**Kick-off: laser hardening robot cell**

Our customers harden rails, shafts and tool edges that are too large or too varied for induction coils. They want one cell that brings a laser beam to the part and turns the part under it: a robot with a hardening head, a positioner, and the laser itself. We expect to sell 20 cells a year.

**Work**
- Robot: 30 kg at the flange (ISO 9409-1-100-6-M8); wrist reach at least 1.5 m to either side of its centre.
- Repeatability at the wrist: ±0.2 mm.
- Positioner: parts up to 100 kg, centre of gravity up to 150 mm above the clamping face; tilt at least 80° each way; endless turning at 15 rpm. Chucks fit DIN 6350 size 200.
- Beam: at least 4 kW at the work, a track at least 20 mm wide, and 130 mm or more between head and work.

**Site**
- Workshop air, hot scale, scattered light.
- Laser supply: 400 V three-phase, about 12 kW. Chilled water at 25 °C and 4 bar, 10 l/min for the laser.
- Robot, positioner and laser at rest within 2.5 by 3 m of floor, 1,600 kg in all. The robot's control cabinet and the chiller stand outside.
- There is a floor duct. We may ask for a service pit up to 2 m deep.
- The laser unit must roll out through an 800 mm door.

**Safety**
- Axes can be jogged with a door open, at 250 mm/s or less, while the beam cannot be lit.
- No single fault in the shut-off chain may leave the beam on.

**Money**
- Works cost under €180,000 a cell, with no more than €30,000 of part-specific tooling in total.

**Shop**
We are a special-machine builder with machining, sheet metal, welding, painting and assembly. Around us are foundries of every kind, forges, moulders, gear cutters, heat treaters, printing bureaux and the usual catalogue suppliers.

**Design reasoning**

**Getting round the part**

The beam has to reach the top and flanks of a 100 kg part. A gantry that covers 1.5 m to each side spans 3 m before I add its columns, so it breaks the floor limit. A six-axis arm folds up over its own foot. I set the shoulder 324 mm out from the turning axis, the upper arm at 756 mm, and the forearm at 648 mm with a 35 mm offset. Stretched, that is 324 + 756 + √(648² + 35²) = 1,729 mm.

A free-standing arm would be easy to install. But the shoulder's peak torque is 2.5 × 3,000 = 7,500 N m, and over a plate edge 544 mm from the centre that needs 1,400 kg to stay down. I estimate arm and plate at 960 kg, and the missing ballast would break the 1,600 kg limit. So the plate is anchored, with twenty M12 studs on a 1,020 mm circle. At 7,500 N m the worst stud sees about 4 × 7,500 / (20 × 1.02) = 1.5 kN.

**Holding a stretched arm**

I estimate the upper arm at 90 kg, the forearm at 115 and the wrist at 35. With the arm level, their centres lie about 0.4, 0.8 and 1.4 m from the shoulder, and the payload at 1.68 m. That makes 9.81 × (36 + 92 + 49 + 50) = 2,230 N m. One 1.5 kW motor gives 7.2 N m × 242 × 0.85 = 1,480 N m, which can't hold the arm if the counterbalance loses its gas. Two on one collecting gear give about 3,000 N m.

A gas-loaded cylinder in the column's tail takes most of the standing load. Its ring area is 1,348 mm², so at 70 bar it pulls 9.4 kN. With the arm level its lever is 152 mm: at least 1,400 N m.

Most other axes follow the same way:
- **Turning axis:** two 1.5 kW motors through 205:1 give 2,500 N m. The stretched arm has some 420 kg m², so it reaches 58°/s in about 0.2 s.
- **Elbow:** some 540 N m needed; two 0.75 kW motors through 202:1 give 1,200.
- **Wrist roll and bend:** the payload 277 mm from the bend axis asks for 82 N m, and the wrist's own parts for a little more; both axes are rated at 300.
- **Tilt:** the part's centre lies 535 mm above the axis and asks for 525 N m of 1,000. The rest carries chuck, faceplate and cradle.

Every train ends in a bought cycloidal reducer with its own main bearings, so that play ahead of it is divided. At the wrist, the turning axis is the worst. Its spur mesh has 0.32 mm of play at 105 mm radius; through 41:1 that is 0.13 mm at full reach.

**Keeping the wrist light**

Three 5.8 kg motors could sit at the wrist. Behind the elbow they hang on the other side of it, which saves 17.4 × 9.81 × 0.9 ≈ 155 N m at the elbow and keeps them away from the heat. The price is three concentric shafts, bevel gears and two toothed belts, and a controller that turns the bend and flange motors along with the roll. I accept it. Wrist fork and swing housing are aluminium for the same reason.

The upper arm is cranked and holds the forearm from one side only, so the elbow's motors have the other side free. Its box section near the elbow is 155 by 215 mm with 13 mm walls, a modulus of about 520,000 mm³. Even 7,500 N m gives only some 15 MPa in bending there. Stiffness and pouring set the walls.

**Twenty sets a year**

The tooling allowance rules out permanent moulds for fourteen castings. Welded links would need many formed plates and stress relief before machining. I choose sand castings: ductile iron for base, column and arm links, aluminium A356 for the wrist. The nine hollow ones are poured in printed sand packages, which need no pattern and allow inner ribs, gear rooms and cable ways. The five open ones get simple drafted patterns. The main machined faces carry 4 mm of stock.

Gears are hobbed from 16MnCr5 and case-hardened, because hard flanks resist wear; their bores are ground. Shafts are turned from 42CrMo4 and ground at their fits. Motor plates and conduit clamps are cut from aluminium plate. The cabinet is folded 1.9 mm sheet on welded posts. Motors, reducers, bevel gears, belts, chuck, optics and laser modules are bought; eleven motors share two power ratings.

**The light and its fibre**

Six 850 W diode modules give 5.1 kW, which leaves 1.1 kW for losses before the work. Two 6 kW supplies feed them. Some 7 kW of heat in 10 l/min warms the water by 10 K, to 35 °C; the cut-out opens at 45 °C. In the head, a lens array shapes a 5 by 25 mm spot and an f 300 lens puts it about 155 mm below the nozzle.

The fibre is the hardest cable to lead. Coiled in the base with the motor leads, it would be bent at every turn. So it rises straight on the turning axis from a pit 1.5 m deep, free to twist in the middle of the cable tube. The other leads take one turn of slack round the hollow base. Fibre and harness then pass through a slot in the upper arm's foot and run out in two 40 mm conduits. The leads of the elbow and wrist motors branch at a plugged box under a hatch in the forearm.

**Building and reaching it again**

Plate, base, turning reducer and column go up first, then counterbalance and upper arm. The forearm gets its locating pins and rear bearing on the bench, while an anvil can still back them. The wrist shafts go in before the fork closes over them. The head goes on before the conduits. The positioner is built from frame to chuck, and the cabinet is wired on a chassis that slides out sideways. Gear rooms have grease plugs, and each arm and positioner axis has gauge holes for zeroing.

**Check against the brief**

- Reach: met, 1,729 mm. Payload 30 kg: met on rated torque, with estimated link masses.
- Repeatability ±0.2 mm: to be tested; the turning axis's spur mesh alone can take 0.13 mm.
- Part of 100 kg: met on torque; the chuck's grip and its reducer's bearings at full tilt are to be tested. Tilt: met away from the robot, 90°. Missed toward it for tall parts: the joint turns 90°, but the clamping face then lies 0.6 m from the robot's turning axis and the column's front reaches 0.5 m, so with the arm facing the positioner a part over about 100 mm high could strike it. Before release the positioner must be set 350 mm further out, which the model doesn't have yet. As the column turns, its shoulder motors swing 0.6 m out, which leaves 0.6 + 0.35 − 0.6 = 0.35 m for a part 300 mm high with its centre at 150 mm. But lowering the shoulder alone by 29° from the arm's rest position would then drive the head into the chuck, so that position, the arm's ways to the part and its reach round it must be worked out again. Turning at 15 rpm: met; the motor then runs at 1,815 of 2,000 rpm.
- Flange and chuck standards: met at their screw circles and registers.
- Power at the work and track width: to be tested; 5.1 kW at the modules, a 25 mm spot. Distance to the work: met, about 155 mm.
- Supply: 400 V three-phase met; the draw of about 12 kW at full beam is to be tested. Water: to be tested, as it isn't shown that 4 bar drives 10 l/min through flow switch, cold plate and both supplies.
- Floor: met, about 2.0 by 2.4 m, or 2.75 m with the positioner further out. Mass: met, 1,370 kg estimated. Door: met, the cabinet is 556 mm wide. Pit: met, 1.5 m.
- Scale and scattered light: to be tested; the head is water-cooled and has a cover glass that can be changed.
- Jogging with a door open: not shown yet. The drive relay can only cut the drives' torque, so the robot's controller must be specified with safe monitoring of the 250 mm/s, and that then tested; a separate laser relay stays open.
- Single fault: to be tested. A single safety loop for the fibre, in only one channel, could stick closed and leave the beam on. So the combiner's cable and the fibre receiver are bought with two loops, each with contacts and wires of its own and in a channel of its own. If one sticks, the other still opens its channel, and the laser relay drops both contactors. Two contactors lie in series and their mirror contacts block a reset.
- Works cost and tooling: not costed. Printed moulds, few motor sizes and catalogue drives serve them.

The fibre costs freedom. I count the elbow from a level forearm on an upper arm that leans 20° back. The joint can lift 220° from there, but the fibre should stop it at 190°, and repeated work should stay between 3° and 145°. Roll and flange together must stay within 180° while the head's conduit is on. These bend limits are estimates, to be tested on the first arm.

design.py (build123d, millimetres) builds the pieces and their assembly, and ends with product, the parts list, where each made piece names the folder of its shop programs. Part 1 of 5:

FILE: design.py
"""Laser hardening cell: a six-axis arm with its head, a tilt and turn positioner, and the laser's cabinet."""
import math
from collections import defaultdict, namedtuple
from contextlib import contextmanager
from functools import cache

from build123d import *


# ---------------------------------------------------------------- axes
SHOULDER_OUT, SHOULDER_UP = 324, 632      # A2 from A1, and above the floor
ARM_LENGTH, ARM_LEAN = 756, 20            # A2 to A3; the upper arm leans back
ROLL_OFFSET, FOREARM_LENGTH = 35, 648     # A4 above A3; A3 to the wrist centre
FLANGE_REACH, BEAM_OFFSET = 201, 76       # wrist centre to flange; flange to beam
TILT_OUT, TILT_UP = 984, 425              # E1, the positioner's tilt axis
CABINET_AT, CABINET_TURN = (-945, -660), 40
STOCK = 4                                 # machining stock on castings
FIT = 0.04                                # play of a spigot, taken off the shaft
TIGHT = 0.02                              # interference of a press fit that a shoulder or screw backs
SHRUNK = 0.04                             # and of one that holds alone (H7/s6)
PLATE = 12.7                              # stock thickness of the cut plates


# ================================================================ drawing aids
CUT, KEEP = Mode.SUBTRACT, Mode.INTERSECT
X, Y, Z = Vector(1, 0, 0), Vector(0, 1, 0), Vector(0, 0, 1)


def polar(r, angle):
    return r * math.cos(math.radians(angle)), r * math.sin(math.radians(angle))


def circle_of(d, count, first=0):
    return [polar(d / 2, first + 360 * k / count) for k in range(count)]


def corners(a, b):
    return [(a, b), (-a, b), (-a, -b), (a, -b)]


def facing(way, x=0, y=0, z=0):
    """A frame at a point, with its z along way; its x is the piece's y if it looks along x, else the piece's x."""
    return Plane((x, y, z), x_dir=Y if abs(Vector(way).X) > 0.9 else X, z_dir=way).location


HERE = Location()
SIDE = facing(X)        # sketches in (y, z), extruded along x
FRONT = facing(-Y)      # sketches in (x, z), extruded along -y
AHEAD = facing(Y)       # revolved about +y
FLIP = Rot(180, 0, 0)


def outline(points, smooth=()):
    """A face in XY. A point (x, y, r) is a rounded corner; smooth lists (first, last) runs of points that lie on a spline."""
    spots = [Vector(p[0], p[1]) for p in points]
    edges, k, runs = [], 0, dict(smooth)
    while k < len(spots):
        last = runs.get(k, k + 1)
        edges.append(Edge.make_spline(spots[k:last + 1]) if k in runs else Edge.make_line(spots[k], spots[last % len(spots)]))
        k = last
    face = Face(Wire(edges))
    for p in points:
        if len(p) > 2:
            face = face.fillet_2d(p[2], [min(face.vertices(), key=lambda v: math.dist((v.X, v.Y), p[:2]))])
    return face


def hull(*circles):
    """The taut outline round circles (x, y, r) that are listed anticlockwise."""
    ways = []
    for (ax, ay, ar), (bx, by, br) in zip(circles, circles[1:] + circles[:1]):
        ways.append(math.degrees(math.atan2(by - ay, bx - ax) - math.acos((ar - br) / math.dist((ax, ay), (bx, by)))))
    rim = lambda c, angle: Vector(c[0], c[1]) + Vector(*polar(c[2], angle))
    edges = []
    for k, c in enumerate(circles):
        turn = (ways[k] - ways[k - 1]) % 360
        edges += [Edge.make_three_point_arc(*(rim(c, ways[k - 1] + turn * f) for f in (0, 0.5, 1))),
                  Edge.make_line(rim(c, ways[k]), rim(circles[(k + 1) % len(circles)], ways[k]))]
    return Face(Wire(edges))


def prism(section, z0, z1, at=HERE):
    face = section if isinstance(section, Face) else outline(section)
    return Solid.extrude(face.moved(Pos(0, 0, z0)), Z * (z1 - z0)).moved(at)


def drum(d, z0, z1, at=HERE):
    return Solid.make_cylinder(d / 2, abs(z1 - z0)).moved(at * Pos(0, 0, min(z0, z1)))


def spun(profile, at=HERE, angle=360):
    """Revolves points (radius, z) about z."""
    face = profile if isinstance(profile, Face) else outline(profile)
    return Solid.revolve(face.moved(Rot(90, 0, 0)), angle, Axis.Z).moved(at)


def block(x0, x1, y0, y1, z0, z1, r=0, at=HERE):
    """A box whose upright edges have the radius r."""
    return prism([(x, y, r) if r else (x, y) for x, y in ((x0, y0), (x1, y0), (x1, y1), (x0, y1))], z0, z1, at)


def tapered(low, high, z0, z1, at=HERE):
    """A ruled solid between two outlines with the same corners."""
    wires = [(s if isinstance(s, Face) else outline(s)).outer_wire().moved(Pos(0, 0, z)) for s, z in ((low, z0), (high, z1))]
    return Solid.make_loft(wires, ruled=True).moved(at)


def drafted(face, z0, z1, angle):
    """A prism whose walls lean in toward z1, or out if the angle is negative."""
    return tapered(face, Face(face.outer_wire().offset_2d(-abs(z1 - z0) * math.tan(math.radians(angle)), kind=Kind.INTERSECTION)), z0, z1)


def sculpted(rows, wall=0, at=HERE, count=20):
    """A smooth body along z. A row is z, then x from and to, y from and to, the y of its left and right crowns,
    the x of its rear and front crowns, and how full its quarters are (2 an ellipse, 6 nearly square), anticlockwise from +x +y."""
    steps = [math.hypot(b[0] - a[0], max(abs(v - u) for u, v in zip(a[1:5], b[1:5]))) for a, b in zip(rows, rows[1:])]
    rates = [[(v - u) / h for u, v in zip(a, b)] for a, b, h in zip(rows, rows[1:], steps)]
    slopes = [rates[0], *([2 * p * q / (p + q) if p * q > 0 else 0 for p, q in zip(a, b)] for a, b in zip(rates, rates[1:])), rates[-1]]
    wires = []
    for i in range(count):
        s, k = i * sum(steps) / (count - 1), 0
        while k < len(steps) - 1 and s > steps[k]:
            s, k = s - steps[k], k + 1
        t, h = s / steps[k], steps[k]
        z, x0, x1, y0, y1, left, right, mid, *full = [(1 + 2 * t) * (1 - t) ** 2 * a + t * (1 - t) ** 2 * h * p + t * t * (3 - 2 * t) * b + t * t * (t - 1) * h * q
                                                      for a, b, p, q in zip(rows[k], rows[k + 1], slopes[k], slopes[k + 1])]
        x0, x1, y0, y1 = x0 + wall, x1 - wall, y0 + wall, y1 - wall
        edges = []
        for n, (x, crown, y) in zip(full, ((x1, right, y1), (x0, left, y1), (x0, left, y0), (x1, right, y0))):
            diagonal = 0.5 ** (1 / n)       # where the superellipse crosses the quarter's diagonal
            near = min(2 * diagonal - 1, 0.9)
            far = (16 * diagonal - 5 - 4 * near) / 6
            poles = [(mid + (x - mid) * u, crown + (y - crown) * v, z) for u, v in ((1, 0), (1, near), (far, far), (near, 1), (0, 1))]
            edges.append(Edge.make_bezier(*(poles if len(edges) % 2 == 0 else poles[::-1])))
        wires.append(Wire(edges))
    return Solid.make_loft(wires).moved(at)


def chamfered(steps, bore=(), edge=0.5):
    """The profile (radius, z) of a round piece. steps and bore list (diameter, from, to) with z rising; every outside corner is broken."""
    outer = [(d / 2, z) for d, *ends in steps for z in ends]
    inner = [(d / 2, z) for d, *ends in bore for z in ends] or [(0, outer[0][1]), (0, outer[-1][1])]
    ring = [Vector(*p) for p in outer + inner[::-1]]
    ring = [p for p, before in zip(ring, ring[-1:] + ring) if (p - before).length > 1e-6]
    points = []
    for a, p, b in zip(ring[-1:] + ring, ring, ring[1:] + ring[:1]):
        if p.X > 0 and (p - a).cross(b - p).Z > 0 and min((p - a).length, (b - p).length) > 2.5 * edge:
            points += [p + (a - p).normalized() * edge, p + (b - p).normalized() * edge]
        else:
            points.append(p)
    return [(p.X, p.Y) for p in points]


# Machining features. Each lies in a frame whose z points at the tool.
Seat = namedtuple("Seat", "at d high cored fit", defaults=(0, 0))   # a round face or bore, cut from high down to the origin; cored: the hole that is there already; fit: the height of a fit's mouth
Spigot = namedtuple("Spigot", "at d high outer")                        # the same between a spigot of d, which stays, and outer
Flat = namedtuple("Flat", "at length width high cutter", defaults=(0,))   # a face that is milled right across, along x; cutter: a slim end mill that stays inside it
Spot = namedtuple("Spot", "at d high")                                  # a spot face, from a flat drill
Backface = namedtuple("Backface", "at d high edge")                     # a ring that looks away from the tool, between d and the bore or rim (edge) that a disc cutter comes past
Keyway = namedtuple("Keyway", "at length width high")                   # a slot with round ends, along x
Hole = namedtuple("Hole", "at d deep kind head sunk fine", defaults=("drill", 0, 0, False))   # from the origin down: drill, ream or tap, each also "through"; head, sunk: a counterbore; fine: a port's thread
PITCH = {3: 0.5, 4: 0.7, 5: 0.8, 6: 1, 8: 1.25, 10: 1.5, 12: 1.75, 20: 2.5}
PORT_PITCH = {10: 1, 12: 1.5, 16: 1.5}      # DIN 3852 ports, for screw plugs and hose fittings
CLEAR = {3: 3.4, 4: 4.5, 5: 5.5, 6: 6.6, 8: 9, 10: 11, 12: 13.5, 16: 17.5, 20: 22}
HEAD = {3: 5.5, 4: 7, 5: 8.5, 6: 10, 8: 13, 10: 16, 12: 18}
WASHER = {10: (20, 10.5, 2), 12: (24, 13, 2.5), 20: (37, 21, 3)}      # ISO 7089, 300 HV: diameter, bore, thickness
COUNTERBORE = {4: 8, 5: 10, 6: 11, 8: 15, 10: 18, 12: 20}
POINT = 0.3             # height of a 118 degree drill point, in diameters
LEAD_IN = 0.6           # chamfer at the mouth of a seat and the end of a spigot
KEYS = {12: (4, 4, 2.5), 17: (5, 5, 3), 19: (6, 6, 3.5), 20: (6, 6, 3.5), 25: (8, 5, 3.1), 38: (8, 5, 3.1)}   # DIN 6885 by shaft: width, height, depth in the shaft; both tubes take the low 8 x 5


def tapped(at, spots, m, deep, through=False):
    return [Hole(at * Pos(*s), m, deep, "tap through" if through else "tap") for s in spots]


def tapped_port(at, m, deep, kind="tap through", spot=0, sunk=0):
    return [Hole(at, m, deep, kind, spot, sunk, True)]


def pitch_of(hole):
    return (PORT_PITCH if hole.fine else PITCH)[hole.d]


def passing(at, spots, m, thick, sunk=0):
    return [Hole(at * Pos(*s), CLEAR[m], thick, "drill through", COUNTERBORE[m] if sunk else 0, sunk) for s in spots]


def reamed(at, spots, d, deep, through=False):
    return [Hole(at * Pos(*s), d, deep, "ream through" if through else "ream") for s in spots]


def mastering(at, deep=8, through=False):
    """Each axis has a 6 H7 hole in both of its links. The gauge goes into both at one angle only, where the encoder is zeroed"""
    return reamed(at, [(0, 0)], 6, deep, through)


def grease_port(at, thick, sunk=3):
    """A spot face and the M10 x 1 thread of a DIN 908 screw plug, through a wall that lies thick under the origin"""
    return tapped_port(at, 10, thick, spot=18, sunk=sunk)


def drill_depth(hole):
    """How far the drill's full diameter goes."""
    return hole.deep + (1 if "through" in hole.kind else 2.5 * pitch_of(hole) if hole.kind == "tap" else 0.6 if hole.kind == "ream" else 0.1 if hole.kind == "ream to the floor" else 0)


def drill_size(hole):
    return round(hole.d - pitch_of(hole) + 1e-6, 1) if "tap" in hole.kind else round(hole.d - 0.2, 1) if "ream" in hole.kind and hole.d <= 13 else hole.d - 0.5 if "ream" in hole.kind else hole.d


def removed(cut):
    """What a machining feature takes away."""
    if isinstance(cut, Seat):
        r = cut.d / 2
        mouth = [(r, cut.fit - LEAD_IN), (r + LEAD_IN + cut.high - cut.fit, cut.high)] if cut.fit else [(r, cut.high)]
        return spun([(0, 0), (r, 0), *mouth, (0, cut.high)], cut.at)
    if isinstance(cut, Spigot):
        return spun([(cut.d / 2, 0), (cut.outer / 2, 0), (cut.outer / 2, cut.high), (cut.d / 2, cut.high)], cut.at)
    if isinstance(cut, Spot):
        return drum(cut.d, 0, cut.high, cut.at)
    if isinstance(cut, Backface):
        small, large = sorted((cut.d / 2, cut.edge / 2 - math.copysign(1, cut.d - cut.edge)))
        return spun([(small, -cut.high), (large, -cut.high), (large, 0), (small, 0)], cut.at)
    if isinstance(cut, Flat):
        return block(-cut.length / 2, cut.length / 2, -cut.width / 2, cut.width / 2, 0, cut.high, cut.cutter / 2, cut.at)
    if isinstance(cut, Keyway):
        reach = (cut.length - cut.width) / 2
        return prism(hull((reach, 0, cut.width / 2), (-reach, 0, cut.width / 2)), 0, cut.high, cut.at)
    r, top, core, floor = cut.d / 2, 0.5, drill_size(cut) / 2, drill_depth(cut)
    mouth = [(0, top), (cut.head / 2, top), (cut.head / 2, -cut.sunk), (r, -cut.sunk)] if cut.head else [(0, top), (r, top)]
    if "through" in cut.kind:
        return spun([*mouth, (r, -floor), (0, -floor)], cut.at)
    under = [(core, -cut.deep), (core, -floor)] if floor > cut.deep else []
    return spun([*mouth, (r, -cut.deep), *under, (0, -floor - 2 * POINT * core)], cut.at)


def machine(cuts):
    """Takes the features out of the part that is being built: faces and seats first, then holes."""
    for cut in cuts:
        if not isinstance(cut, Hole):
            add(removed(cut), mode=CUT)
    if holes := [removed(cut) for cut in cuts if isinstance(cut, Hole)]:
        add(holes, mode=CUT)


def bearing_seat(at, d, deep, cored=0):
    """An H7 bore with a lead-in, deep under the face at the frame's origin."""
    return Seat(at * Pos(0, 0, -deep), d, deep + 0.5, cored, deep)


def faced(at, d, cored=0, high=STOCK + 1):
    return Seat(at, d, high, cored)


def shaft_keyway(d, z, length):
    width, _, deep = KEYS[d]
    return Keyway(Plane((d / 2 - deep, 0, z), x_dir=Z, z_dir=X).location, length, width - TIGHT, deep + 1)     # P9


def hub_keyway(d, z0, z1):
    width, height, deep = KEYS[d]
    return block(0, d / 2 - deep + height + 0.2, -width / 2, width / 2, z0, z1)


def threads(holes):
    """The tapped holes of a bought part."""
    return [{"male": False, "d": h.d, "pitch": pitch_of(h), "from": tuple(h.at.position), "to": tuple((h.at * Pos(0, 0, -h.deep)).position)} for h in holes if "tap" in h.kind]


def stud_thread(m, length, pitches=PITCH):
    return [{"male": True, "d": m, "pitch": pitches.get(m, 1.5), "from": (0, 0, 0), "to": (0, 0, -length)}]


# ================================================================ standard parts
def make_screw(m, length):
    """ISO 4762, class 12.9."""
    with BuildPart() as screw:
        add(spun([(0, -length), (m / 2 - 0.6, -length), (m / 2, 0.6 - length), (m / 2, 0), (HEAD[m] / 2, 0), (HEAD[m] / 2, 0.9 * m), (HEAD[m] / 2 - 0.1 * m, m), (0, m)]))
        add(prism(circle_of({3: 2.5, 4: 3, 5: 4, 6: 5, 8: 6, 10: 8, 12: 10}[m] / math.cos(math.pi / 6), 6), 0.45 * m, m), mode=CUT)
    return screw.part


def make_button_screw(m, length):
    """ISO 7380."""
    with BuildPart() as screw:
        add(spun([(0, -length), (m / 2 - 0.6, -length), (m / 2, 0.6 - length), (m / 2, 0), (0.95 * m, 0), (0.95 * m, 0.08 * m), (0.8 * m, 0.3 * m), (0.38 * m, 0.55 * m), (0, 0.55 * m)]))
        add(prism(circle_of(0.6 * m / math.cos(math.pi / 6), 6), 0.15 * m, m), mode=CUT)
    return screw.part


def make_countersunk_screw(m, length):
    """ISO 10642."""
    with BuildPart() as screw:
        add(spun([(0, -length), (m / 2 - 0.6, -length), (m / 2, 0.6 - length), (m / 2, -0.62 * m), (1.12 * m, 0), (0, 0)]))
        add(prism(circle_of(4 / math.cos(math.pi / 6), 6), -0.4 * m, 0), mode=CUT)
    return screw.part


def hexagon(flats, z0, z1):
    """A nut's body, with its corners chamfered."""
    r, edge = flats / 2, 0.062 * flats
    return prism(circle_of(flats / math.cos(math.pi / 6), 6), z0, z1) & spun([(0, z0), (r, z0), (1.17 * r, z0 + edge), (1.17 * r, z1 - edge), (r, z1), (0, z1)])


def make_bolt(m, length):
    """ISO 4017."""
    with BuildPart() as bolt:
        add(hexagon(1.5 * m, 0, 0.625 * m))
        add(spun([(0, -length), (m / 2 - 0.6, -length), (m / 2, 0.6 - length), (m / 2, 0), (0, 0)]))
    return bolt.part


def make_nut():
    """ISO 4032 M5."""
    with BuildPart() as nut:
        add(hexagon(8, 0, 4.7))
        Cylinder(2.5, 20, mode=CUT)
    return nut.part


def make_anchor(grip):
    """M12 anchor stud with its nut and washer; what is in the concrete is left out."""
    with BuildPart() as anchor:
        add(spun(chamfered([(12, -grip, 42)], edge=1.5)))
        add(drum(30, 0, 3))
        add(hexagon(18, 3, 14))
    return anchor.part


def make_dowel(d, length):
    """ISO 2338 m6."""
    with BuildPart() as dowel:
        add(spun(chamfered([(d + TIGHT / 2, 0, length)])))
    return dowel.part


PIN_SUNK = {8: 10, 12: 20}      # how deep a locating pin is pressed in


def make_diamond_pin(d, length):
    """DIN 6321 C: the part that stands out is relieved along x, toward its mate."""
    shank = PIN_SUNK[d]
    with BuildPart() as pin:
        add(spun(chamfered([(d + TIGHT / 2, 0, shank), (d - TIGHT, shank, length)])))
        add(drum(2 * d, shank, length) - prism([(0.4 * d, 0), (0, 0.7 * d), (-0.4 * d, 0), (0, -0.7 * d)], 0, length), mode=CUT)
    return pin.part


def make_key(width, height, length):
    """DIN 6885 A, lying in its shaft's keyway."""
    with BuildPart() as key:
        with BuildSketch(Plane(x_dir=Z, z_dir=X, origin=(0, 0, 0))):
            SlotOverall(length, width)
        extrude(amount=height)
    return key.part


def make_washer(d, bore, thick):
    with BuildPart() as washer:
        add(spun(chamfered([(d, 0, thick)], [(bore, 0, thick)], 0.2)))
    return washer.part


BEARINGS = {"6003": (17, 35, 10), "6005": (25, 47, 12), "6804": (20, 32, 7), "6805": (25, 37, 7), "61910": (50, 72, 12), "6020": (100, 150, 24)}


def make_bearing_ring(size, outer):
    bore, outside, width = BEARINGS[size]
    race = bore + 0.32 * (outside - bore)
    with BuildPart() as ring:
        add(spun(chamfered([(outside if outer else race, 0, width)], [(race + 0.2 if outer else bore, 0, width)], 0.3)))
    return ring.part


def make_needle_bearing():
    """HK 1210."""
    with BuildPart() as bearing:
        add(spun(chamfered([(16, 0, 10)], [(12.04, 0, 10)], 0.3)))
    return bearing.part


THRUST_T, THRUST_PLAY = 4, 0.05


def make_thrust_bearing():
    """AXK 1226 between two AS 1226 washers."""
    with BuildPart() as bearing:
        add(spun(chamfered([(26, 0, 1), (25, 1, THRUST_T - 1), (26, THRUST_T - 1, THRUST_T)], [(12.06, 0, THRUST_T)], 0.15)))
    return bearing.part


def make_shaft_seal(shaft, seat, wide):
    """DIN 3760 A: its lip looks along +z, into the grease."""
    r, out = shaft / 2, seat / 2 + 0.1
    with BuildPart() as seal:
        add(spun([(r + 1, 0), (out - 0.5, 0), (out, 0.5), (out, wide), (out - 1.8, wide), (out - 1.8, 1.8), (r + 2.4, 1.8), (r + 2.4, wide - 1), (r + 0.8, wide - 1), (r - 0.1, wide - 2.2)]))
    return seal.part


def make_bush(bore, long):
    """ISO 3547, steel-backed and lined with PTFE."""
    with BuildPart() as bush:
        add(spun(chamfered([(bore + 3 + TIGHT, -long / 2, long / 2)], [(bore, -long / 2, long / 2)], 0.3)))
    return bush.part


PLUG_WAY, SHARED_WAY = 32, 38       # holes that pass a motor's 27 power plug beside one other lead, or beside three
PAIR_BORE, SHARED_BORE = 16, 20     # of the grommets that close them round two leads, or round four


def make_grommet(hole, length, bore):
    """A split rubber sleeve, 0.4 larger than the hole that it lines. It is closed round the leads when their plugs are through."""
    with BuildPart() as grommet:
        add(spun(chamfered([(hole + 0.4, 0, length)], [(bore, 0, length)], 0.6)))
    return grommet.part


BUFFER_D, BUFFER_LONG, BUFFER_STUD = 32, 32, 14


def make_buffer():
    with BuildPart() as buffer:
        add(spun([(0, -BUFFER_STUD), (4, -BUFFER_STUD), (4, 0), (BUFFER_D / 2, 0), (BUFFER_D / 2 - 1, BUFFER_LONG, 3), (0, BUFFER_LONG)]))
    return buffer.part


def make_grease_plug():
    with BuildPart() as plug:
        add(spun(chamfered([(10, -8, 0), (14, 0, 3)])))
        add(prism(circle_of(5.8, 6), -2, 3), mode=CUT)
    return plug.part


def make_cap_plug(hole):
    r = hole / 2
    with BuildPart() as plug:
        add(spun([(0, 1.5), (r + 2, 1.5), (r + 2, 0), (r + 0.2, 0), (r + 0.2, -6), (r - 1.5, -6), (r - 1.5, 0), (0, 0)]))
    return plug.part


# ================================================================ servo motors: flange at z = 0, shaft to -z, plugs on +y
Motor = namedtuple("Motor", "side pilot circle screw screw_length length rotor")
LARGE = Motor(110, 95, 130, 8, 25, 193, 58)
SMALL = Motor(96, 80, 115, 6, 25, 184, 48)
HEAVY = Motor(130, 110, 145, 8, 30, 183, 70)
MOTOR_FLANGE, MOTOR_SHAFT, SHAFT_LONG, SHAFT_COLLAR = 14, 19, 40, 3.5
SHAFT_TAP = tapped(FLIP * Pos(0, 0, SHAFT_LONG), [(0, 0)], 6, 20)


def motor_bolts(motor):
    return circle_of(motor.circle, 4, 45)


def motor_plugs(motor):
    """The mouths of the power plug and the encoder plug, which face the flange."""
    return (-9, motor.side / 2 + 17, motor.length - 112), (19, motor.side / 2 + 10, motor.length - 52)


def make_motor(motor):
    half, back = motor.side / 2, motor.length - 24
    notch = motor.circle / 2 * math.sqrt(0.5) - HEAD[motor.screw] / 2 - 1.5
    power, signal = motor_plugs(motor)
    with BuildPart() as case:
        with BuildSketch():
            Rectangle(motor.side, motor.side)
            Circle(motor.circle / 2 + motor.screw + 1, mode=KEEP)
        extrude(amount=MOTOR_FLANGE)
        for z0, z1, less in ((MOTOR_FLANGE, back - 42, 1), (back - 42, back - 40, 2.5), (back - 40, back, 0)):     # stator, seam, brake
            with BuildSketch(Plane.XY.offset(z0)):
                Rectangle(motor.side - 2 * less, motor.side - 2 * less)
                with Locations(*corners(notch + 15, notch + 15)):
                    RectangleRounded(30, 30, 6, mode=CUT)
            extrude(amount=z1 - z0)
        add(tapered(circle_of(motor.side - 6, 8, 22.5), circle_of(motor.side - 14, 8, 22.5), back, motor.length - 4))     # encoder cap
        add([drum(24, motor.length - 4, motor.length), drum(motor.pilot - FIT, -3, 0)])
        add([drum(27, 0, 62, Pos(*power)), drum(22, half - 3, power[1], Pos(power[0], 0, power[2] + 48) * AHEAD)])
        add([drum(19, 0, 42, Pos(*signal)), drum(15, half - 14, signal[1], Pos(signal[0], 0, signal[2] + 33) * AHEAD)])
        add(spun([(0, -4), (12.55, -4), (12.55, 24), (motor.rotor / 2 + 0.6, 24), (motor.rotor / 2 + 0.6, back - 50), (12.55, back - 50), (12.55, back + 8), (0, back + 8)]), mode=CUT)
        machine(passing(Pos(0, 0, MOTOR_FLANGE), motor_bolts(motor), motor.screw, MOTOR_FLANGE))
    return case.part


def make_motor_rotor(motor):
    back = motor.length - 24
    with BuildPart() as rotor:
        add(spun(chamfered([(MOTOR_SHAFT - 0.01, -SHAFT_LONG, -SHAFT_COLLAR), (25, -SHAFT_COLLAR, 24.1), (motor.rotor, 24.1, back - 50.1), (25, back - 50.1, back + 7)])))
        add(prism(hull((12, 0, 2.99), (-12, 0, 2.99)), 0, 6, Plane((6, 0, -22), x_dir=Z, z_dir=X).location))     # key 6 x 6 x 30
        machine(SHAFT_TAP)
    return rotor.part


# ================================================================ cycloidal reducers: output face at z = 0, the rest under it
# flange: diameter, from, to; bolts: circle, count, size, how deep the heads lie; through: the output's bolts come from the input's side
# pin: where a diamond pin clocks the link on the output; draw: the depth of the M6 thread in the floor of the input's socket
Reducer = namedtuple("Reducer", "length body output flange case_bolts out_bolts through bore sleeve ratio pin draw", defaults=((), 0))
A1_GEAR = Reducer(120, 300, 290, (366, -100, -75), (336, 12, 12, 0), (264, (36, 57, 78, 99, 143, 161, 278, 301, 324), 12, 0), False, 80, 0, 41)
A2_GEAR = Reducer(110, 284, 245, (324, -97, -72), (304, 12, 10, 0), (190, 12, 12, 13), True, 20, 0, 121, draw=19)
A3_GEAR = Reducer(90, 210, 200, (270, -30, -8), (240, 12, 10, 11), (160, [a + b for a in (90, 210, 330) for b in (-30, 0, 30)], 12, 0), False, 20, 0, 101)
A4_GEAR = Reducer(84, 184, 176, (230, -50, -12), (208, 8, 8, 20), (144, (40, 140, 220, 320), 12, 0), False, 38, 0, 37, [(72, 0)])
A5_GEAR = Reducer(64, 128, 118, (160, -64, -52), (145, 12, 6, 6), (84, 9, 8, 9), True, 17, 0, 81, draw=14)
A6_GEAR = Reducer(62, 112, 104, (156, -34, -12), (136, 8, 8, 9), (44, 6, 8, 0), False, 17, 0, 57)
E1_GEAR = A3_GEAR._replace(out_bolts=(130, 6, 12, 0), bore=19, sleeve=38, ratio=161, pin=[(65, 0)])
E2_GEAR = Reducer(64, 128, 118, (170, -34, -12), (150, 8, 8, 9), (84, 6, 10, 0), False, 19, 32, 121, [(42, 0)])
REGISTER_PLAY = 0.16    # of a reducer or a cap in its bore
SOCKET = 34             # depth of the keyed socket in a reducer's input
HUB_BOLTS = circle_of(106, 6)
A1_SEAL, A3_SEAL = (70, 85, 8), (35, 47, 7)     # shaft, seat, width


def bolt_spots(bolts):
    circle, count = bolts[:2]
    return circle_of(circle, count, 180 / count) if isinstance(count, int) else [polar(circle / 2, a) for a in count]


def mirrored(spots):
    """The same spots in a flipped frame."""
    return [(x, -y) for x, y in spots]


def output_holes(gear):
    _, _, m, sunk = gear.out_bolts
    if gear.through:
        return passing(FLIP * Pos(0, 0, gear.length), mirrored(bolt_spots(gear.out_bolts)), m, gear.length, sunk)
    return tapped(HERE, bolt_spots(gear.out_bolts), m, 2 * m + 2) + reamed(HERE, gear.pin, 12, PIN_SUNK[12])


def input_size(gear):
    """The diameter of the input sleeve, and the z at which it ends."""
    return (gear.bore + 38, 0) if gear.bore > 50 else (gear.bore + 22, -2) if gear.bore > 30 else (gear.bore + 14, SOCKET + 6 + gear.draw - gear.length)


def make_reducer_case(gear):
    flange_d, low, high = gear.flange
    _, _, m, sunk = gear.case_bolts
    mid, seal = -gear.length / 2, gear.output + 0.1
    steps = [s for s in ((gear.body - REGISTER_PLAY, -gear.length, low), (flange_d, low, high), (gear.body - REGISTER_PLAY, high, -10)) if s[2] - s[1] > 3]
    with BuildPart() as case:
        add(spun(chamfered(steps, [(seal, -gear.length, mid - 8), (gear.output - 9.8, mid - 8, mid + 8), (seal, mid + 8, steps[-1][2])], 0.8)))     # the rib is the pin ring
        top = FLIP * Pos(0, 0, -low) if gear.through else Pos(0, 0, high)
        machine([hole._replace(d=hole.d + (gear is A2_GEAR)) for hole in passing(top, bolt_spots(gear.case_bolts), m, high - low, sunk)])      # ISO 273, coarse on A2
    return case.part


def make_reducer_output(gear):
    mid, (sleeve, end) = -gear.length / 2, input_size(gear)
    collar = 10 - gear.length
    room = [(sleeve + 0.1, -gear.length, collar - 0.05), (sleeve + 8.2, collar - 0.05, collar + 8.05), (sleeve + 0.1, collar + 8.05, end + 0.5 if end < -2 else 0)]
    with BuildPart() as output:
        add(spun(chamfered([(gear.output - FIT, -gear.length, mid - 8.05), (gear.output - 10, mid - 8.05, mid + 8.05), (gear.output - FIT, mid + 8.05, -10), (gear.output - REGISTER_PLAY, -10, 0)], edge=0.8)))
        add([drum(*r) for r in room], mode=CUT)
        machine(output_holes(gear))
    return output.part


def input_holes(gear):
    if gear.draw:
        return tapped(facing(-Z, z=SOCKET - gear.length), [(0, 0)], 6, gear.draw)
    return tapped(Pos(0, 0, 11), HUB_BOLTS, 8, 18) if gear is A1_GEAR else []


def make_reducer_input(gear):
    (sleeve, end), start, collar = input_size(gear), -gear.length - gear.sleeve, 10 - gear.length
    end = 11 if gear is A1_GEAR else end
    deep = end if gear.bore > 30 else start + SOCKET + 4 * bool(gear.sleeve)
    with BuildPart() as shaft:
        add(spun(chamfered([(sleeve, start, collar), (sleeve + 8, collar, collar + 8), (sleeve, collar + 8, end)])))
        add(drum(gear.bore, start, deep), mode=CUT)
        if gear is A1_GEAR:
            add(spun(chamfered([(A1_SEAL[1] - FIT, end - 1, end + 5)], [(gear.bore, end - 1, end + 5)])))
        else:
            add(hub_keyway(gear.bore, start, deep), mode=CUT)
        machine(input_holes(gear))
    return shaft.part


# ================================================================ spur gears, module 2
MODULE, PRESSURE, BACKLASH = 2, math.radians(20), 0.16
Gear = namedtuple("Gear", "teeth z0 z1 steps bore seat", defaults=((),))      # the teeth lie between z0 and z1; steps: the hub beside them; seat: a bearing's, in its lower face
PINION_TEETH, HUB_D = 21, 31


def tooth_half(teeth, r, module=MODULE, backlash=BACKLASH):
    """Half a tooth's angle at the radius r."""
    base, involute = module * teeth / 2 * math.cos(PRESSURE), lambda a: math.tan(a) - a
    return (math.pi / 2 - backlash / module) / teeth + involute(PRESSURE) - involute(math.acos(min(1, base / r)))


def toothed(teeth):
    """The outline of an involute gear with a tooth on +x."""
    pitch = MODULE * teeth / 2
    root, tip = pitch - 1.25 * MODULE, pitch + MODULE
    low = max(root, pitch * math.cos(PRESSURE))
    spot = lambda r, a: Vector(r * math.cos(a), r * math.sin(a))
    edges = []
    for k in range(teeth):
        mid, after = 2 * math.pi * k / teeth, 2 * math.pi * (k + 1) / teeth
        flank = [(r, tooth_half(teeth, r)) for r in (low, 0.6 * low + 0.4 * tip, tip)]
        rise, fall = [spot(r, mid - a) for r, a in flank], [spot(r, mid + a) for r, a in flank[::-1]]
        path = [fall[2], *([spot(root, mid + flank[0][1]), spot(root, after - flank[0][1])] if low > root else []), spot(low, after - flank[0][1])]
        edges += [Edge.make_three_point_arc(*rise), Edge.make_line(rise[2], fall[0]), Edge.make_three_point_arc(*fall), *(Edge.make_line(a, b) for a, b in zip(path, path[1:]))]
    return Face(Wire(edges))


def pinion(z0, z1):
    return Gear(PINION_TEETH, z0, z1, [(HUB_D, SHAFT_COLLAR, z0)], MOTOR_SHAFT)


PINIONS = pinion(21, 41), pinion(43, 59), pinion(63, 79)        # from the motor's flange
CENTRE_GEAR = Gear(105, 0, 18, [], A1_SEAL[1])
COLLECTOR = Gear(42, 0, 18, [(A3_SEAL[0], 18, 30)], 20)
A4_WHEEL = Gear(59, 0, 14, [(56, 14, 20), (50 + TIGHT / 2, 20, 36)], 38, (BEARINGS["6005"][1], 0, BEARINGS["6005"][2] + 0.5))
A5_WHEEL = Gear(50, 0, 14, [(36, 14, 18)], 25)
A6_WHEEL = Gear(50, 0, 16, [], 12)
CENTRE_GEAR_CUTS = passing(Pos(0, 0, 18), HUB_BOLTS, 8, 18, 9)


def ground_rounds(gear):
    """The hub that a bearing or a seal runs on, and the bores from the lower face up."""
    low, high = min([gear.z0, *(s[1] for s in gear.steps)]), max([gear.z1, *(s[2] for s in gear.steps)])
    return gear.steps[-1:] * (gear in (COLLECTOR, A4_WHEEL)), [gear.seat, (gear.bore, gear.seat[2], high)] if gear.seat else [(gear.bore, low, high)]


def gear_blank(gear, stock=0):
    """The profile that is turned; stock stays for grinding."""
    hubs, bores = ground_rounds(gear)
    steps = sorted([*((d + 2 * stock * ((d, a, b) in hubs), a, b) for d, a, b in gear.steps), (MODULE * (gear.teeth + 2), gear.z0, gear.z1)], key=lambda s: s[1])
    return chamfered(steps, [(d - 2 * stock, a, b) for d, a, b in bores], 0.4)


def make_gear(gear):
    with BuildPart() as wheel:
        add(spun(gear_blank(gear)))
        add(drum(MODULE * (gear.teeth + 4), gear.z0, gear.z1) - prism(toothed(gear.teeth), gear.z0, gear.z1), mode=CUT)
        if gear is CENTRE_GEAR:
            machine(CENTRE_GEAR_CUTS)
        else:
            add(hub_keyway(gear.bore, -1, 99), mode=CUT)
    return wheel.part


def make_pinion():
    return make_gear(PINIONS[0])


def make_long_pinion():
    return make_gear(PINIONS[1])


def make_longest_pinion():
    return make_gear(PINIONS[2])


def make_centre_gear():
    return make_gear(CENTRE_GEAR)


def make_collecting_gear():
    return make_gear(COLLECTOR)


def make_a4_wheel():
    return make_gear(A4_WHEEL)


def make_a5_wheel():
    return make_gear(A5_WHEEL)


def make_a6_wheel():
    return make_gear(A6_WHEEL)


def mesh_at(wheel, angle):
    """Where a pinion stands that meshes at this angle, and how far it is turned."""
    return polar(MODULE * (wheel.teeth + PINION_TEETH) / 2, angle), angle + 180 + (180 + angle * wheel.teeth) / PINION_TEETH


# ================================================================ mitre gears and toothed belts
Mitre = namedtuple("Mitre", "module teeth face front back hub")     # the apex at the origin, the body from front to back along +z
BIG_MITRE, SMALL_MITRE = Mitre(2.5, 32, 11, 36, 58, 50), Mitre(2, 25, 9, 19, 35, 30)
MITRE_RECESS = 39.5     # in the large mitre on the A5 shaft, for the thrust bearing behind the small one
BELT_PITCH, BELT_WIDE, BELT_SPAN = 5, 16, 180      # AT5, 480 long
Pulley = namedtuple("Pulley", "teeth bore hub start rim")      # a hub from start to rim, a flange 1 thick, then the teeth
WRIST_PULLEY = Pulley(24, 17, 22, 0, 2.5)
pulley_d = lambda pulley: pulley.teeth * BELT_PITCH / math.pi - 1.2
pulley_end = lambda pulley: pulley.rim + BELT_WIDE + 1.5
PULLEY_LONG = pulley_end(WRIST_PULLEY)


def make_mitre(gear, bore, recess=0):
    pitch, half = gear.module * gear.teeth / 2, math.sqrt(0.5)
    cone, toe = pitch / half, 1 - gear.face * half / pitch
    heel = lambda up: (pitch + up * half, pitch - up * half)
    tip, root = heel(gear.module), heel(-1.25 * gear.module - 2)
    with BuildPart() as mitre:
        add(spun([(bore / 2, gear.front), (root[0] * toe - 1, gear.front), (tip[0] * toe, tip[1] * toe), tip, root, (gear.hub / 2, root[1]), (gear.hub / 2, gear.back), (bore / 2, gear.back)]))
        virtual = gear.teeth / half
        flank = [((math.pi / virtual - tooth_half(virtual, cone + up, gear.module, 0.3)) * (cone + up), up) for up in (gear.module * f for f in (-1.25, -0.6, 0, 0.6, 1.3))]
        section = [(-w, up) for w, up in flank] + flank[::-1]
        gap = Solid.make_loft([Wire.make_polygon([Vector(heel(up)[0], w, heel(up)[1]) * f for w, up in section]) for f in (toe - 0.12, 1.03)], ruled=True)
        add([gap.moved(Rot(0, 0, 360 * (k + 0.5) / gear.teeth)) for k in range(gear.teeth)], mode=CUT)
        add(hub_keyway(bore, 0, gear.back + 1), mode=CUT)
        if recess:
            add(drum(32, 0, recess), mode=CUT)
    return mitre.part


def make_timing_pulley(size):
    d, end = pulley_d(size), pulley_end(size)
    with BuildPart() as pulley:
        add([drum(size.hub, size.start, size.rim), drum(d + 5, size.rim, size.rim + 1), drum(d, size.rim + 1, end)])
        with BuildSketch(Plane.XY.offset(size.rim + 1)):
            with PolarLocations(d / 2, size.teeth):
                Rectangle(2.2, 2.7)
        extrude(amount=end, mode=CUT)
        add([drum(size.bore, 0, end), hub_keyway(size.bore, 0, end)], mode=CUT)
    return pulley.part


def make_belt(first, second, span):
    """The first pulley lies at the origin, the second on +x."""
    loop = lambda more: hull((0, 0, pulley_d(first) / 2 + more), (span, 0, pulley_d(second) / 2 + more))
    with BuildPart() as belt:
        extrude(loop(1.5), amount=BELT_WIDE, dir=Z)
        extrude(loop(0), amount=BELT_WIDE, dir=Z, mode=CUT)
    return belt.part


ROLLER_D, THROW, TENSIONER_HIGH = 30, 4.5, 25


def make_belt_tensioner():
    """A roller on an eccentric hub, with its screw at the origin. It stands inside the belt, just touching; turning it takes up 0.9 of belt."""
    with BuildPart() as roller:
        with Locations((0, -THROW)):
            add([drum(20, 0, WRIST_PULLEY.rim), drum(ROLLER_D, WRIST_PULLEY.rim, 21), hexagon(19, 21, TENSIONER_HIGH)])
        machine(passing(Pos(0, 0, TENSIONER_HIGH), [(0, 0)], 6, TENSIONER_HIGH))
    return roller.part


PULLEY_DISC_D, PULLEY_DISC_T, COUNTERSINK = 42, 4.76, 13.44       # ISO 10642 M6


def make_pulley_disc():
    with BuildPart() as disc:
        with BuildSketch():
            Circle(PULLEY_DISC_D / 2)
        extrude(amount=PULLEY_DISC_T)
        with Locations((0, 0, PULLEY_DISC_T)):
            CounterSinkHole(CLEAR[6] / 2, COUNTERSINK / 2, counter_sink_angle=90)
    return disc.part


# ================================================================ floor plate and base (drawn in place)
FLOOR_T, FLOOR_HALF, FLOOR_FLAT = 31.75, 544, 219
ANCHORS = circle_of(1020, 20)
FOOT_BOLTS = [(sx * x, sy * y) for sx, sy in corners(1, 1) for x, y in ((340, 150), (278, 278), (150, 340))]
FOOT_PINS = [(322, 218), (-322, -218)]
FLOOR_PLAN = [(FLOOR_HALF, FLOOR_FLAT), (FLOOR_FLAT, FLOOR_HALF), (-FLOOR_FLAT, FLOOR_HALF), (-FLOOR_HALF, FLOOR_FLAT),
              (-FLOOR_HALF, -FLOOR_FLAT), (-FLOOR_FLAT, -FLOOR_HALF), (FLOOR_FLAT, -FLOOR_HALF), (FLOOR_HALF, -FLOOR_FLAT)]
FLOOR_TOP, DUCT_D = Pos(0, 0, FLOOR_T), 60      # the fibre rises on the A1 axis from a pit in the floor's duct
FLOOR_CUTS = passing(FLOOR_TOP, ANCHORS, 12, FLOOR_T) + tapped(FLOOR_TOP, FOOT_BOLTS, 20, FLOOR_T, True) + [Hole(FLOOR_TOP * Pos(*s), 12, PIN_SUNK[12], "ream to the floor") for s in FOOT_PINS]
FOOT_HALF, FOOT_R, FOOT_TOP, FOOT_SEAT, BASE_TOP, BASE_D = 365, 230, 56, 54, 255, 490
BOX_FACE = facing(-Y, y=-345)       # the connector box's seat
BOX_BOLTS = [(x, z) for x in (-98, 88) for z in (78, 158)]


def floor_outline():
    with BuildSketch() as plate:
        Polygon(*FLOOR_PLAN, align=None)
        Circle(DUCT_D / 2, mode=CUT)
    return plate.sketch.face()


def make_floor_plate():
    with BuildPart() as plate:
        extrude(floor_outline(), amount=FLOOR_T, dir=Z)
        machine(FLOOR_CUTS)
    return plate.part


def flank_pocket(half):
    """Cores out the wedge between a fork-lift tunnel and the cone"""
    return [(278, -half, 4), (330, -half), (330, half), (278, half, 4)]


@cache
def base_casting():
    under, top = FLOOR_T - STOCK, BASE_TOP + STOCK
    sides = (HERE, Rot(0, 0, 180))
    with BuildPart() as room:
        add(spun([(0, 0), (316, 0), (316, FOOT_TOP), (230, 224, 12), (150 - STOCK, 224), (150 - STOCK, 300), (0, 300)]))
        add([block(142, 400, -400, 400, 58, 140, at=side) - tapered(flank_pocket(100), flank_pocket(50), FOOT_TOP, 100, side) for side in sides], mode=CUT)
        add([block(-62, 62, 82, 152, 200, 360, 12, FRONT), block(-26, 26, 200, 318, 70, 215, 10)])
        add([block(-94, 84, 72, 156, 200, 322, 12, FRONT), prism([(264, 200), (316, 200), (314, 284, 34), (264, 284, 8)], -26, 26, SIDE)])     # the box's boss and the stop post are cored out
    with BuildPart() as base:
        with BuildSketch(Plane.XY.offset(FLOOR_T + 5)):
            RectangleRounded(2 * FOOT_HALF, 2 * FOOT_HALF, FOOT_R)
        extrude(amount=FOOT_TOP - FLOOR_T - 5)
        with BuildSketch(Plane.XY.offset(under)):       # it stands on its four corners
            RectangleRounded(2 * FOOT_HALF, 2 * FOOT_HALF, FOOT_R)
            Rectangle(220, 800, mode=CUT)
            Rectangle(800, 220, mode=CUT)
        extrude(amount=STOCK + 5)
        add(spun([(0, FOOT_TOP), (336, FOOT_TOP), (BASE_D / 2, 230), (BASE_D / 2, top), (0, top)]))
        add([tapered([(132, -296), (294, -232), (294, 232), (132, 296)], [(140, -266), (280, -206), (280, 206), (140, 266)], FOOT_TOP, 140, side) for side in sides])     # fork-lift tunnels
        add(block(-110, 100, FOOT_TOP, 172, 230, 345 + STOCK, at=FRONT))
        add(prism([(240, FOOT_TOP), (340, FOOT_TOP), (330, 300, 50), (248, 300, 8), (246, 240)], -42, 42, SIDE))     # stop post
        add(prism([(-30, 240), (30, 240), (28, 322, 16), (-28, 322, 16)], -280, -247, FRONT))
        add(room.part, mode=CUT)
        add([block(156, 264, 70, 126, -400, 400, 4, side * FRONT) for side in sides], mode=CUT)
    return base.part

def base_cuts():
    top, foot = Pos(0, 0, BASE_TOP), Pos(0, 0, FOOT_TOP)
    return [*(Flat(facing(-Z, x, y, FLOOR_T), 262, 262, STOCK + 1) for x, y in corners(239, 239)),
            *reamed(facing(-Z, z=FLOOR_T), mirrored(FOOT_PINS), 12, 14),
            faced(top, BASE_D + 1, 292), bearing_seat(top, A1_GEAR.body, 33, 292), *tapped(top, bolt_spots(A1_GEAR.case_bolts), 12, 23),
            *(Hole(foot * Pos(*s), CLEAR[20], FOOT_TOP - FLOOR_T, "drill through", 40, FOOT_TOP - FOOT_SEAT) for s in FOOT_BOLTS), *mastering(facing(-X, -BASE_D / 2, 0, BASE_TOP - 12)),
            Flat(BOX_FACE * Pos(-5, 118), 216, 116, STOCK + 1), *tapped(BOX_FACE, BOX_BOLTS, 6, 16)]


def make_base():
    with BuildPart() as base:
        add(base_casting())
        machine(base_cuts())
    return base.part


BOX_SLOPE, BOX_WALL = 20, 6
BOX_LINTEL = 160        # the joint face runs on above the opening from this height, and closes on the base's boss
LOW_FACE = Pos(-15, -482, 127) * Rot(90 - BOX_SLOPE, 0, 0)      # the sloping faces that carry the sockets
HIGH_FACE = Pos(-15, -486, 248) * Rot(90 - BOX_SLOPE, 0, 0)
POWER_SOCKETS = [LOW_FACE * Pos(x, 2) for x in (-36, 0, 36)]
DATA_SOCKETS = [HIGH_FACE * Pos(x, 0) for x in (-8, 30, 66)]
MEDIA_PORTS = [HIGH_FACE * Pos(-50, y) for y in (-16, 16)]
SOCKET_BOLTS = [(0, -44), (0, 44)]
WET_BAY, BAY_FLOOR = -42, 192       # the hose unions have a bay of their own, left of this x, with a floor and a drain


def box_side(face, half, back, wall):
    """The side view of one storey: its sloping face, then the given rear corners."""
    return [tuple((face * Pos(0, y, -wall)).position)[1:] for y in (half - wall, wall - half)] + back


@cache
def connector_box_casting():
    def storeys(w):
        return [prism(box_side(LOW_FACE, 60, [(-350 + 3 * w, 64 + w), (-350 + 3 * w, 178 - w)], w), -86 + w, 76 - w, SIDE),
                prism(box_side(HIGH_FACE, 56, [(-470, 186 + w), (-353 - w, 186 + w), (-353 - w, 252 - w)], w), -92 + w, 76 - w, SIDE)]
    with BuildPart() as box:
        add(storeys(0))
        add(block(-80, 70, -462, -358, 170, 190, 6))
        add(block(-118, 108, 64, 172, 345 - STOCK, 353, at=FRONT))
        add([prism([(-345, 64), (-318, 64), (-260, 172), (-345, 172)], x, x + BOX_WALL, SIDE) for x in (-118, 108 - BOX_WALL)])     # cheeks beside the base's boss
        add(block(70, 98, -446, -372, 92, 144, 5))
        low, high = storeys(BOX_WALL)
        add([low - block(-118, 108, BOX_LINTEL, 190, 330, 353, at=FRONT), high, block(-72, 62, -454, -366, 160, 200, 6), block(60, 92, -440, -378, 98, 138, 3)], mode=CUT)
        add([block(-10, 10, -33, 33, -10, 2, 5, at) for at in POWER_SOCKETS + DATA_SOCKETS], mode=CUT)
        add(block(-76, WET_BAY, -458, -362, BAY_FLOOR - BOX_WALL, BAY_FLOOR))
        add(prism([(-520, BAY_FLOOR - 1), (-356, BAY_FLOOR - 1), (-356, BAY_FLOOR + 12), (-420, BAY_FLOOR + 12, 8), (-420, 320), (-520, 320)], WET_BAY - 5, WET_BAY, SIDE) & storeys(BOX_WALL / 2)[1])
    return box.part


def connector_box_cuts():
    return [Flat(facing(Y, -5, -345, 118) * Rot(0, 0, 90), 112, 214, STOCK + 1), *passing(BOX_FACE * Pos(0, 0, 8), BOX_BOLTS, 6, 8),
            *(h for at in POWER_SOCKETS + DATA_SOCKETS for h in tapped(at, SOCKET_BOLTS, 4, BOX_WALL + 3, True)), *(h for at in MEDIA_PORTS for h in tapped_port(at, 16, BOX_WALL)),
            Hole(facing(-X, -92, -390, BAY_FLOOR + 3), 5, BOX_WALL, "drill through")]


def make_connector_box():
    with BuildPart() as box:
        add(connector_box_casting())
        machine(connector_box_cuts())
    return box.part


def make_connector():
    """A heavy-duty connector: bulkhead housing, hood, locking lever and gland."""
    with BuildPart() as plug:
        add([block(-16, 16, -50, 50, 0, 4, 3), block(-15, 15, -38, 38, 4, 34, 4), block(-16.5, 16.5, -39, 39, 34, 42, 4), block(-14, 14, -37, 37, 42, 82, 6), block(-9, 9, -32, 32, -8, 0, 5)])
        add([block(-17.5, 17.5, -36, -24, 24, 60, 2), drum(24, 82, 94, Pos(0, -16))])
        machine(passing(Pos(0, 0, 4), SOCKET_BOLTS, 4, 4))
    return plug.part


def make_foot_socket():
    with BuildPart() as socket:
        add([block(-16, 16, -50, 50, 0, 4, 3), block(-15, 15, -38, 38, 4, 34, 4), block(-9, 9, -32, 32, -8, 0, 5)])
        add(block(-12, 12, -35, 35, 14, 34, 3) - block(9, 12, -3, 3, 0, 34), mode=CUT)
        machine(passing(Pos(0, 0, 4), SOCKET_BOLTS, 4, 4))
    return socket.part


def make_hose_fitting():
    with BuildPart() as fitting:
        add([hexagon(17, 0, 7), drum(12, -7, 0), spun(chamfered([(14, 7, 26)], edge=1.5))])
        add(drum(6, -7, 26), mode=CUT)
    return fitting.part


UNION_THREAD, UNION_IN = 9, 28


def make_hose_union():
    """A bulkhead union with a push-in socket at each end. The inner hose is drawn out through the tapped hole and pushed in before the union is screwed home."""
    with BuildPart() as union:
        add([hexagon(19, 0, 7), spun(chamfered([(14, -UNION_IN, -UNION_THREAD), (16, -UNION_THREAD, 0), (14, 0, 26)], edge=0.7))])
        add([drum(6, -UNION_IN, 26), drum(8, -UNION_IN, 16 - UNION_IN), drum(8, 10, 26)], mode=CUT)
    return union.part


# ================================================================ column (drawn in place)
A2 = Pos(0, SHOULDER_OUT, SHOULDER_UP) * SIDE       # the shoulder's frame: z is the cell's x
A2_LEFT = A2 * FLIP                                 # the same, looking out to the left
COLUMN_FOOT, COLUMN_DECK, WELL_FLOOR, MOTOR_DECK = 258, 355, 402, 406
A1_BOLT_SEAT = WELL_FLOOR - 12                      # the heads lie flush with the well's floor, so that the lower bottle swings down over them
GEAR_ROOM = 112                                     # radius of the room over the centre gear
FORK_LEFT, FORK_RIGHT = -85, 200                    # inner faces of the cheeks
CHEEK_FACE, CHEEK_D = -150, 374
CAP_FACE, CAP_D = 240, 264
BALANCER_X, PIVOT_Y, PIVOT_Z = 25, -395, 542
TRUNK = [  # z, x from, to, y from, to, left crown, right crown, mid, fullness of the quarters
    (272, -218, 218, -218, 218, 0, 0, 0, 2, 2, 2, 2),
    (305, -218, 218, -218, 218, 0, 0, 0, 2, 2, 2, 2),
    (345, -219, 222, -216, 242, 0, 5, 0, 2.1, 2, 2, 2.05),
    (385, -224, 233, -210, 330, 0, 25, 0, 2.3, 1.9, 2, 2.2),
    (432, -230, 250, -196, 421, 5, 70, 0, 2.9, 1.8, 2, 2.4),
    (500, -230, 266, -165, 477, 20, 150, 0, 4.6, 1.7, 2, 2.8),
    (570, -216, 274, -112, 502, 50, 230, 0, 6.5, 1.9, 2.2, 3.1),
    (632, -196, 278, -38, 507, 100, 290, 0, 7, 2.2, 2.6, 3.4),
    (700, -174, 276, 66, 490, 180, 318, 0, 7, 2.8, 3.2, 4),
    (760, -156, 267, 172, 444, 262, 324, 0, 7, 3.6, 3.8, 5),
    (792, -148, 256, 246, 392, 305, 324, 0, 7, 4, 4, 5),
    (804, -142, 244, 290, 358, 322, 324, 0, 7, 4, 4, 5)]
WELL = [  # the room inside the trunk
    (WELL_FLOOR, -206, 216, -186, 314, 0, 30, 0, 2.3, 1.9, 2, 2.25),
    (432, -212, 230, -178, 379, 5, 70, 0, 2.8, 1.8, 2, 2.4),
    (500, -212, 248, -145, 451, 20, 150, 0, 4.2, 1.7, 2, 2.8),
    (570, -197, 256, -88, 479, 50, 230, 0, 6, 1.9, 2.2, 3.1),
    (632, -176, 260, -10, 485, 100, 290, 0, 6, 2.2, 2.6, 3.3),
    (700, -154, 257, 98, 463, 180, 318, 0, 6, 2.8, 3.2, 3.8),
    (750, -138, 247, 196, 420, 255, 324, 0, 6, 3.6, 3.8, 4.5)]
TAIL_PLAN = [(-37, -480), (-80, -405), (-128, -270), (-166, -110), (-172, 70), (214, 70), (198, -110), (158, -270), (116, -405), (88, -480)]
WELL_PLAN = [(-22, -440), (-62, -385), (-121, -262), (-159, -108), (-150, 112), (204, 112), (186, -108), (140, -262), (100, -385), (72, -440)]
TAIL_SIDE = [(-150, 270), (-222, 292), (-330, 388), (-438, 484), (-466, 545), (-456, 588), (-432, 604), (-300, 598), (-170, 603), (-60, 624), (50, 668), (50, 270)]
KEEL_D, KEEL_SLOPE, TAIL_WALL = 270, 49, 16
KEEL = Pos(BALANCER_X, -222, 294) * Rot(KEEL_SLOPE, 0, 0)


def tail(wall=0):
    """The prow that carries the counterbalance, or the room in it: its plan over a round keel."""
    plan = outline(WELL_PLAN if wall else TAIL_PLAN, [(0, 4), (5, 9)])
    side = KEEL_D / 2 - wall
    keel = outline([(-300, 900), (-300, 400), (-side - 22, KEEL_D / 2 + 4), (-0.74 * side, wall + 0.4 * side), (0, wall), (0.74 * side, wall + 0.4 * side), (side + 22, KEEL_D / 2 + 4), (300, 400), (300, 900)], [(2, 6)])
    return prism(plan, WELL_FLOOR if wall else 276, 900) & prism(keel, -500, 900, KEEL)


def flare(wall=0):
    """The left flank runs down to the gear cover's seat."""
    return spun([(0, CHEEK_FACE - STOCK + wall), (CHEEK_D / 2 + 3, CHEEK_FACE - STOCK + wall), (380, -290 + wall), (0, -290 + wall)], A2)


A1_MOTORS, MOTOR_PAD = (0, 230), 51.5               # angles round the centre gear, half the width of their pads
PIVOT = Pos(0, PIVOT_Y, PIVOT_Z) * SIDE
PIVOT_LEFT, PIVOT_RIGHT, PIVOT_D, EYE_WIDE, EYE_D = -64, 96, 25, 50, 62
EYE_GAP = EYE_WIDE + 1                              # milled between the two bosses: it places the cylinder, and the rod's eye floats on its pin
COVER_BOLTS, CAP_BOLTS, CAP_PILOT = circle_of(350, 8, 22.5), [polar(116, a + b) for a in (90, 210, 330) for b in (-49, 49)], 200
COVER_PINS = circle_of(350, 2, 90)
A1_BUFFERS = [facing(way, 55 * way.X, -282, 266) for way in (X, -X)]
A2_BUFFERS = [Pos(BALANCER_X + x, 182, 484) for x in (-33, 33)]       # the rod's lug lands on them 3 degrees behind the arm's range
TUBE_D, TUBE_BOLTS = 76, circle_of(92, 3, 90)
A1_GREASE = Pos(*polar(88, 125), WELL_FLOOR)
A2_MASTER = 165                                     # above the axis
A2_OUTPUT, A2_MOTOR_FACE = -38, -224
A2_LEAD_HOLE, A2_LEAD_D = facing(-X, -190, 120, 500), 40      # for four leads
A2_MOTORS = (0, 160)                                # seen from the left


def a1_motor_place(angle):
    return Pos(*mesh_at(CENTRE_GEAR, angle)[0], MOTOR_DECK)


@cache
def column_casting():
    with BuildPart() as well:
        add(sculpted(WELL, count=10))
        add([flare(16), drum(CHEEK_D - 6, -300, FORK_LEFT, A2), drum(CAP_D + 30, FORK_RIGHT, 300, A2), block(-300, 300, 312, 600, 300, 452)], mode=CUT)
        add(tail(TAIL_WALL))
        add(prism([(100, 452), (332, 452), (338, 360), (600, 360), (600, 900), (100, 900)], FORK_LEFT, FORK_RIGHT, SIDE))
        add([spun([(0, -STOCK), (EYE_D / 2 - 3, -STOCK), (EYE_D / 2 - 3, 3), (36, 3), (36, 200), (0, 200)], PIVOT * Pos(0, 0, BALANCER_X) * side * Pos(0, 0, EYE_GAP / 2)) for side in (HERE, FLIP)], mode=CUT)
        add([prism([(190, 40), (204, 40), (212, 80), (212, 190), (190, 290)], 660, 900), drum(A2_LEAD_D, -60, 60, A2_LEAD_HOLE), drum(152, 0, 76, a1_motor_place(A1_MOTORS[1]))])
        add([drum(A2_GEAR.body - 2 * STOCK, -230, 0, A2), drum(CAP_PILOT - 2 * STOCK, 100, 330, A2)])
    with BuildPart() as skirt:
        add(spun([(0, 180), (202, 180), (202, 300), (198, 350), (198, 384, 8), (162, 384, 8), (162, COLUMN_DECK - 6), (141, COLUMN_DECK - 6), (141, COLUMN_DECK - STOCK), (GEAR_ROOM, COLUMN_DECK - STOCK), (GEAR_ROOM, 388), (34, 388), (34, 420), (0, 420)]))
        add([drum(150, -44, -10, a1_motor_place(a)) - drum(236, 0, 500) for a in A1_MOTORS], mode=CUT)
        add([drum(56, -46, 10, a1_motor_place(a)) for a in A1_MOTORS])
        add([drum(44, -60, -40, a1_motor_place(a)) & drum(A1_GEAR.output - 12, 0, 500) for a in A1_MOTORS])       # the reducer's output closes these pockets
    with BuildPart() as column:
        add(tail())
        add(prism(outline(TAIL_SIDE, [(3, 6), (6, 10)]), -300, 300, SIDE), mode=KEEP)
        add(sculpted(TRUNK, count=22))
        add(flare(), mode=CUT)
        add([drum(CHEEK_D, CHEEK_FACE - STOCK - 1, FORK_LEFT + 5, A2), spun([(0, COLUMN_FOOT), (217, COLUMN_FOOT), (217, 269), (214, 269), (214, 274), (0, 274)])])
        add(prism([(-236, 330), (-236, 290), (-253, 262), (-253, 240, 8), (-328, 240, 40), (-328, 420), (-250, 420)], -55, 55, SIDE))     # stop lug
        add([block(-142, -98, 322, 372, 790, 825, 6), block(224, 252, 308, 338, 780, 808, 5), block(58, 102, -424, -394, 590, 613, 5)])     # lugs; the second is for mastering A2
        add(well.part, mode=CUT)
        add([block(-MOTOR_PAD, MOTOR_PAD, -MOTOR_PAD, MOTOR_PAD, -8, STOCK, 10, a1_motor_place(a)) for a in A1_MOTORS] + [drum(110, WELL_FLOOR - 4, MOTOR_DECK + STOCK)])
        add([drum(148, -8, 0, a1_motor_place(a)) for a in A1_MOTORS])
        add([tapered(corners(18, 24), corners(15, 18), WELL_FLOOR - 4 - at.position.Z, 0, at) for at in A2_BUFFERS])
        add([skirt.part, block(-30, 30, -308, -262, 230, 384, 12)], mode=CUT)
        add([spun([(0, 0), (31, 0), (44, 60), (0, 60)], at) for at in (PIVOT * Pos(0, 0, PIVOT_RIGHT), PIVOT * FLIP * Pos(0, 0, -PIVOT_LEFT))], mode=CUT)
        add(drum(CAP_D + 2, CAP_FACE + STOCK, 300, A2), mode=CUT)
    return column.part


def column_cuts():
    under, deck = facing(-Z, z=COLUMN_DECK), Pos(0, 0, MOTOR_DECK)
    cheek, seat, cap = A2_LEFT * Pos(0, 0, -CHEEK_FACE), A2_LEFT * Pos(0, 0, -A2_OUTPUT - A2_GEAR.flange[2]), A2 * Pos(0, 0, CAP_FACE)
    cuts = [bearing_seat(under * Pos(0, 0, 6), A1_GEAR.output, 6, 224), faced(deck, 114, 68), bearing_seat(deck, TUBE_D, 20, 68), *tapped(deck, TUBE_BOLTS, 5, 20, True),
            *passing(Pos(0, 0, MOTOR_DECK + STOCK), bolt_spots(A1_GEAR.out_bolts), 12, MOTOR_DECK + STOCK - COLUMN_DECK, MOTOR_DECK + STOCK - A1_BOLT_SEAT)]
    for angle in A1_MOTORS:
        at = a1_motor_place(angle)
        cuts += [Flat(at, 2 * MOTOR_PAD + 1, 2 * MOTOR_PAD + 1, STOCK + 1, 19.05), bearing_seat(at, LARGE.pilot, 4, 56),
                 *(h for s in motor_bolts(LARGE) for h in tapped(at, [s], 8, 18, ((at * Pos(*s)).position - Z * MOTOR_DECK).length < GEAR_ROOM))]
    return cuts + [faced(cheek, CHEEK_D + 2, 276, STOCK + 2), Seat(seat, A2_GEAR.flange[0] + 4, 41, 276), bearing_seat(seat, A2_GEAR.body, 27, 276),
                   *tapped(seat, bolt_spots(A2_GEAR.case_bolts), 10, 25, True), *tapped(cheek, COVER_BOLTS, 8, 18), *reamed(cheek, COVER_PINS, 8, 10),
                   faced(cap, CAP_D + 1, 192), bearing_seat(cap, CAP_PILOT, 42, 192), *tapped(cap, CAP_BOLTS, 8, 18),
                   *reamed(PIVOT * Pos(0, 0, PIVOT_RIGHT), [(0, 0)], PIVOT_D, PIVOT_RIGHT - PIVOT_LEFT, True),
                   *(h for at in A1_BUFFERS + A2_BUFFERS for h in tapped(at, [(0, 0)], 8, BUFFER_STUD + 2)), *grease_port(A1_GREASE, 14, 2),
                   *mastering(facing(-X, -220, 0, COLUMN_FOOT + 28), 10), *mastering(A2 * Pos(0, A2_MASTER, 256), 256 - FORK_RIGHT, True)]


EYE_CUT = Flat(Pos(BALANCER_X, PIVOT_Y, PIVOT_Z - EYE_D / 2), EYE_GAP, EYE_D + 14, EYE_D, 19.05)


def make_column():
    with BuildPart() as column:
        add(column_casting())
        machine([*column_cuts(), EYE_CUT])
    return column.part


TUBE_BORE = 63.5
CABLE_TUBE = chamfered([(A1_SEAL[0], -176, -18), (TUBE_D - FIT, -18, 0), (104, 0, 5)], [(TUBE_BORE, -176, 5)], 1)       # the centre gear's seal runs on it
CABLE_TUBE_CUTS = passing(Pos(0, 0, 5), TUBE_BOLTS, 5, 5)


# The angle at which each lead lies in the tube, and its diameter: the arm's trunks and hoses, then two leads for each motor of A2 and A1.
LEADS = [(5, 9), (36, 8), (65, 8), (101, 14), (134, 6), (170, 9), (197, 6), (223, 9), (250, 6), (276, 9), (305, 6), (333, 9)]
LANES, FIBRE_LANE = [polar(22, angle) for angle, _ in LEADS], 16
STAR_FOOT, STAR_HIGH = 310, 25


def make_cable_star():
    with BuildPart() as star:       # grips the leads, so that their twist stays off the plugs; the fibre slides and turns freely in its middle
        add(spun(chamfered([(TUBE_BORE + 0.4, 0, STAR_HIGH)], [(FIBRE_LANE, 0, STAR_HIGH)], 1)))
        add([drum(d, 0, STAR_HIGH, Pos(*lane)) for lane, (_, d) in zip(LANES, LEADS)], mode=CUT)
    return star.part
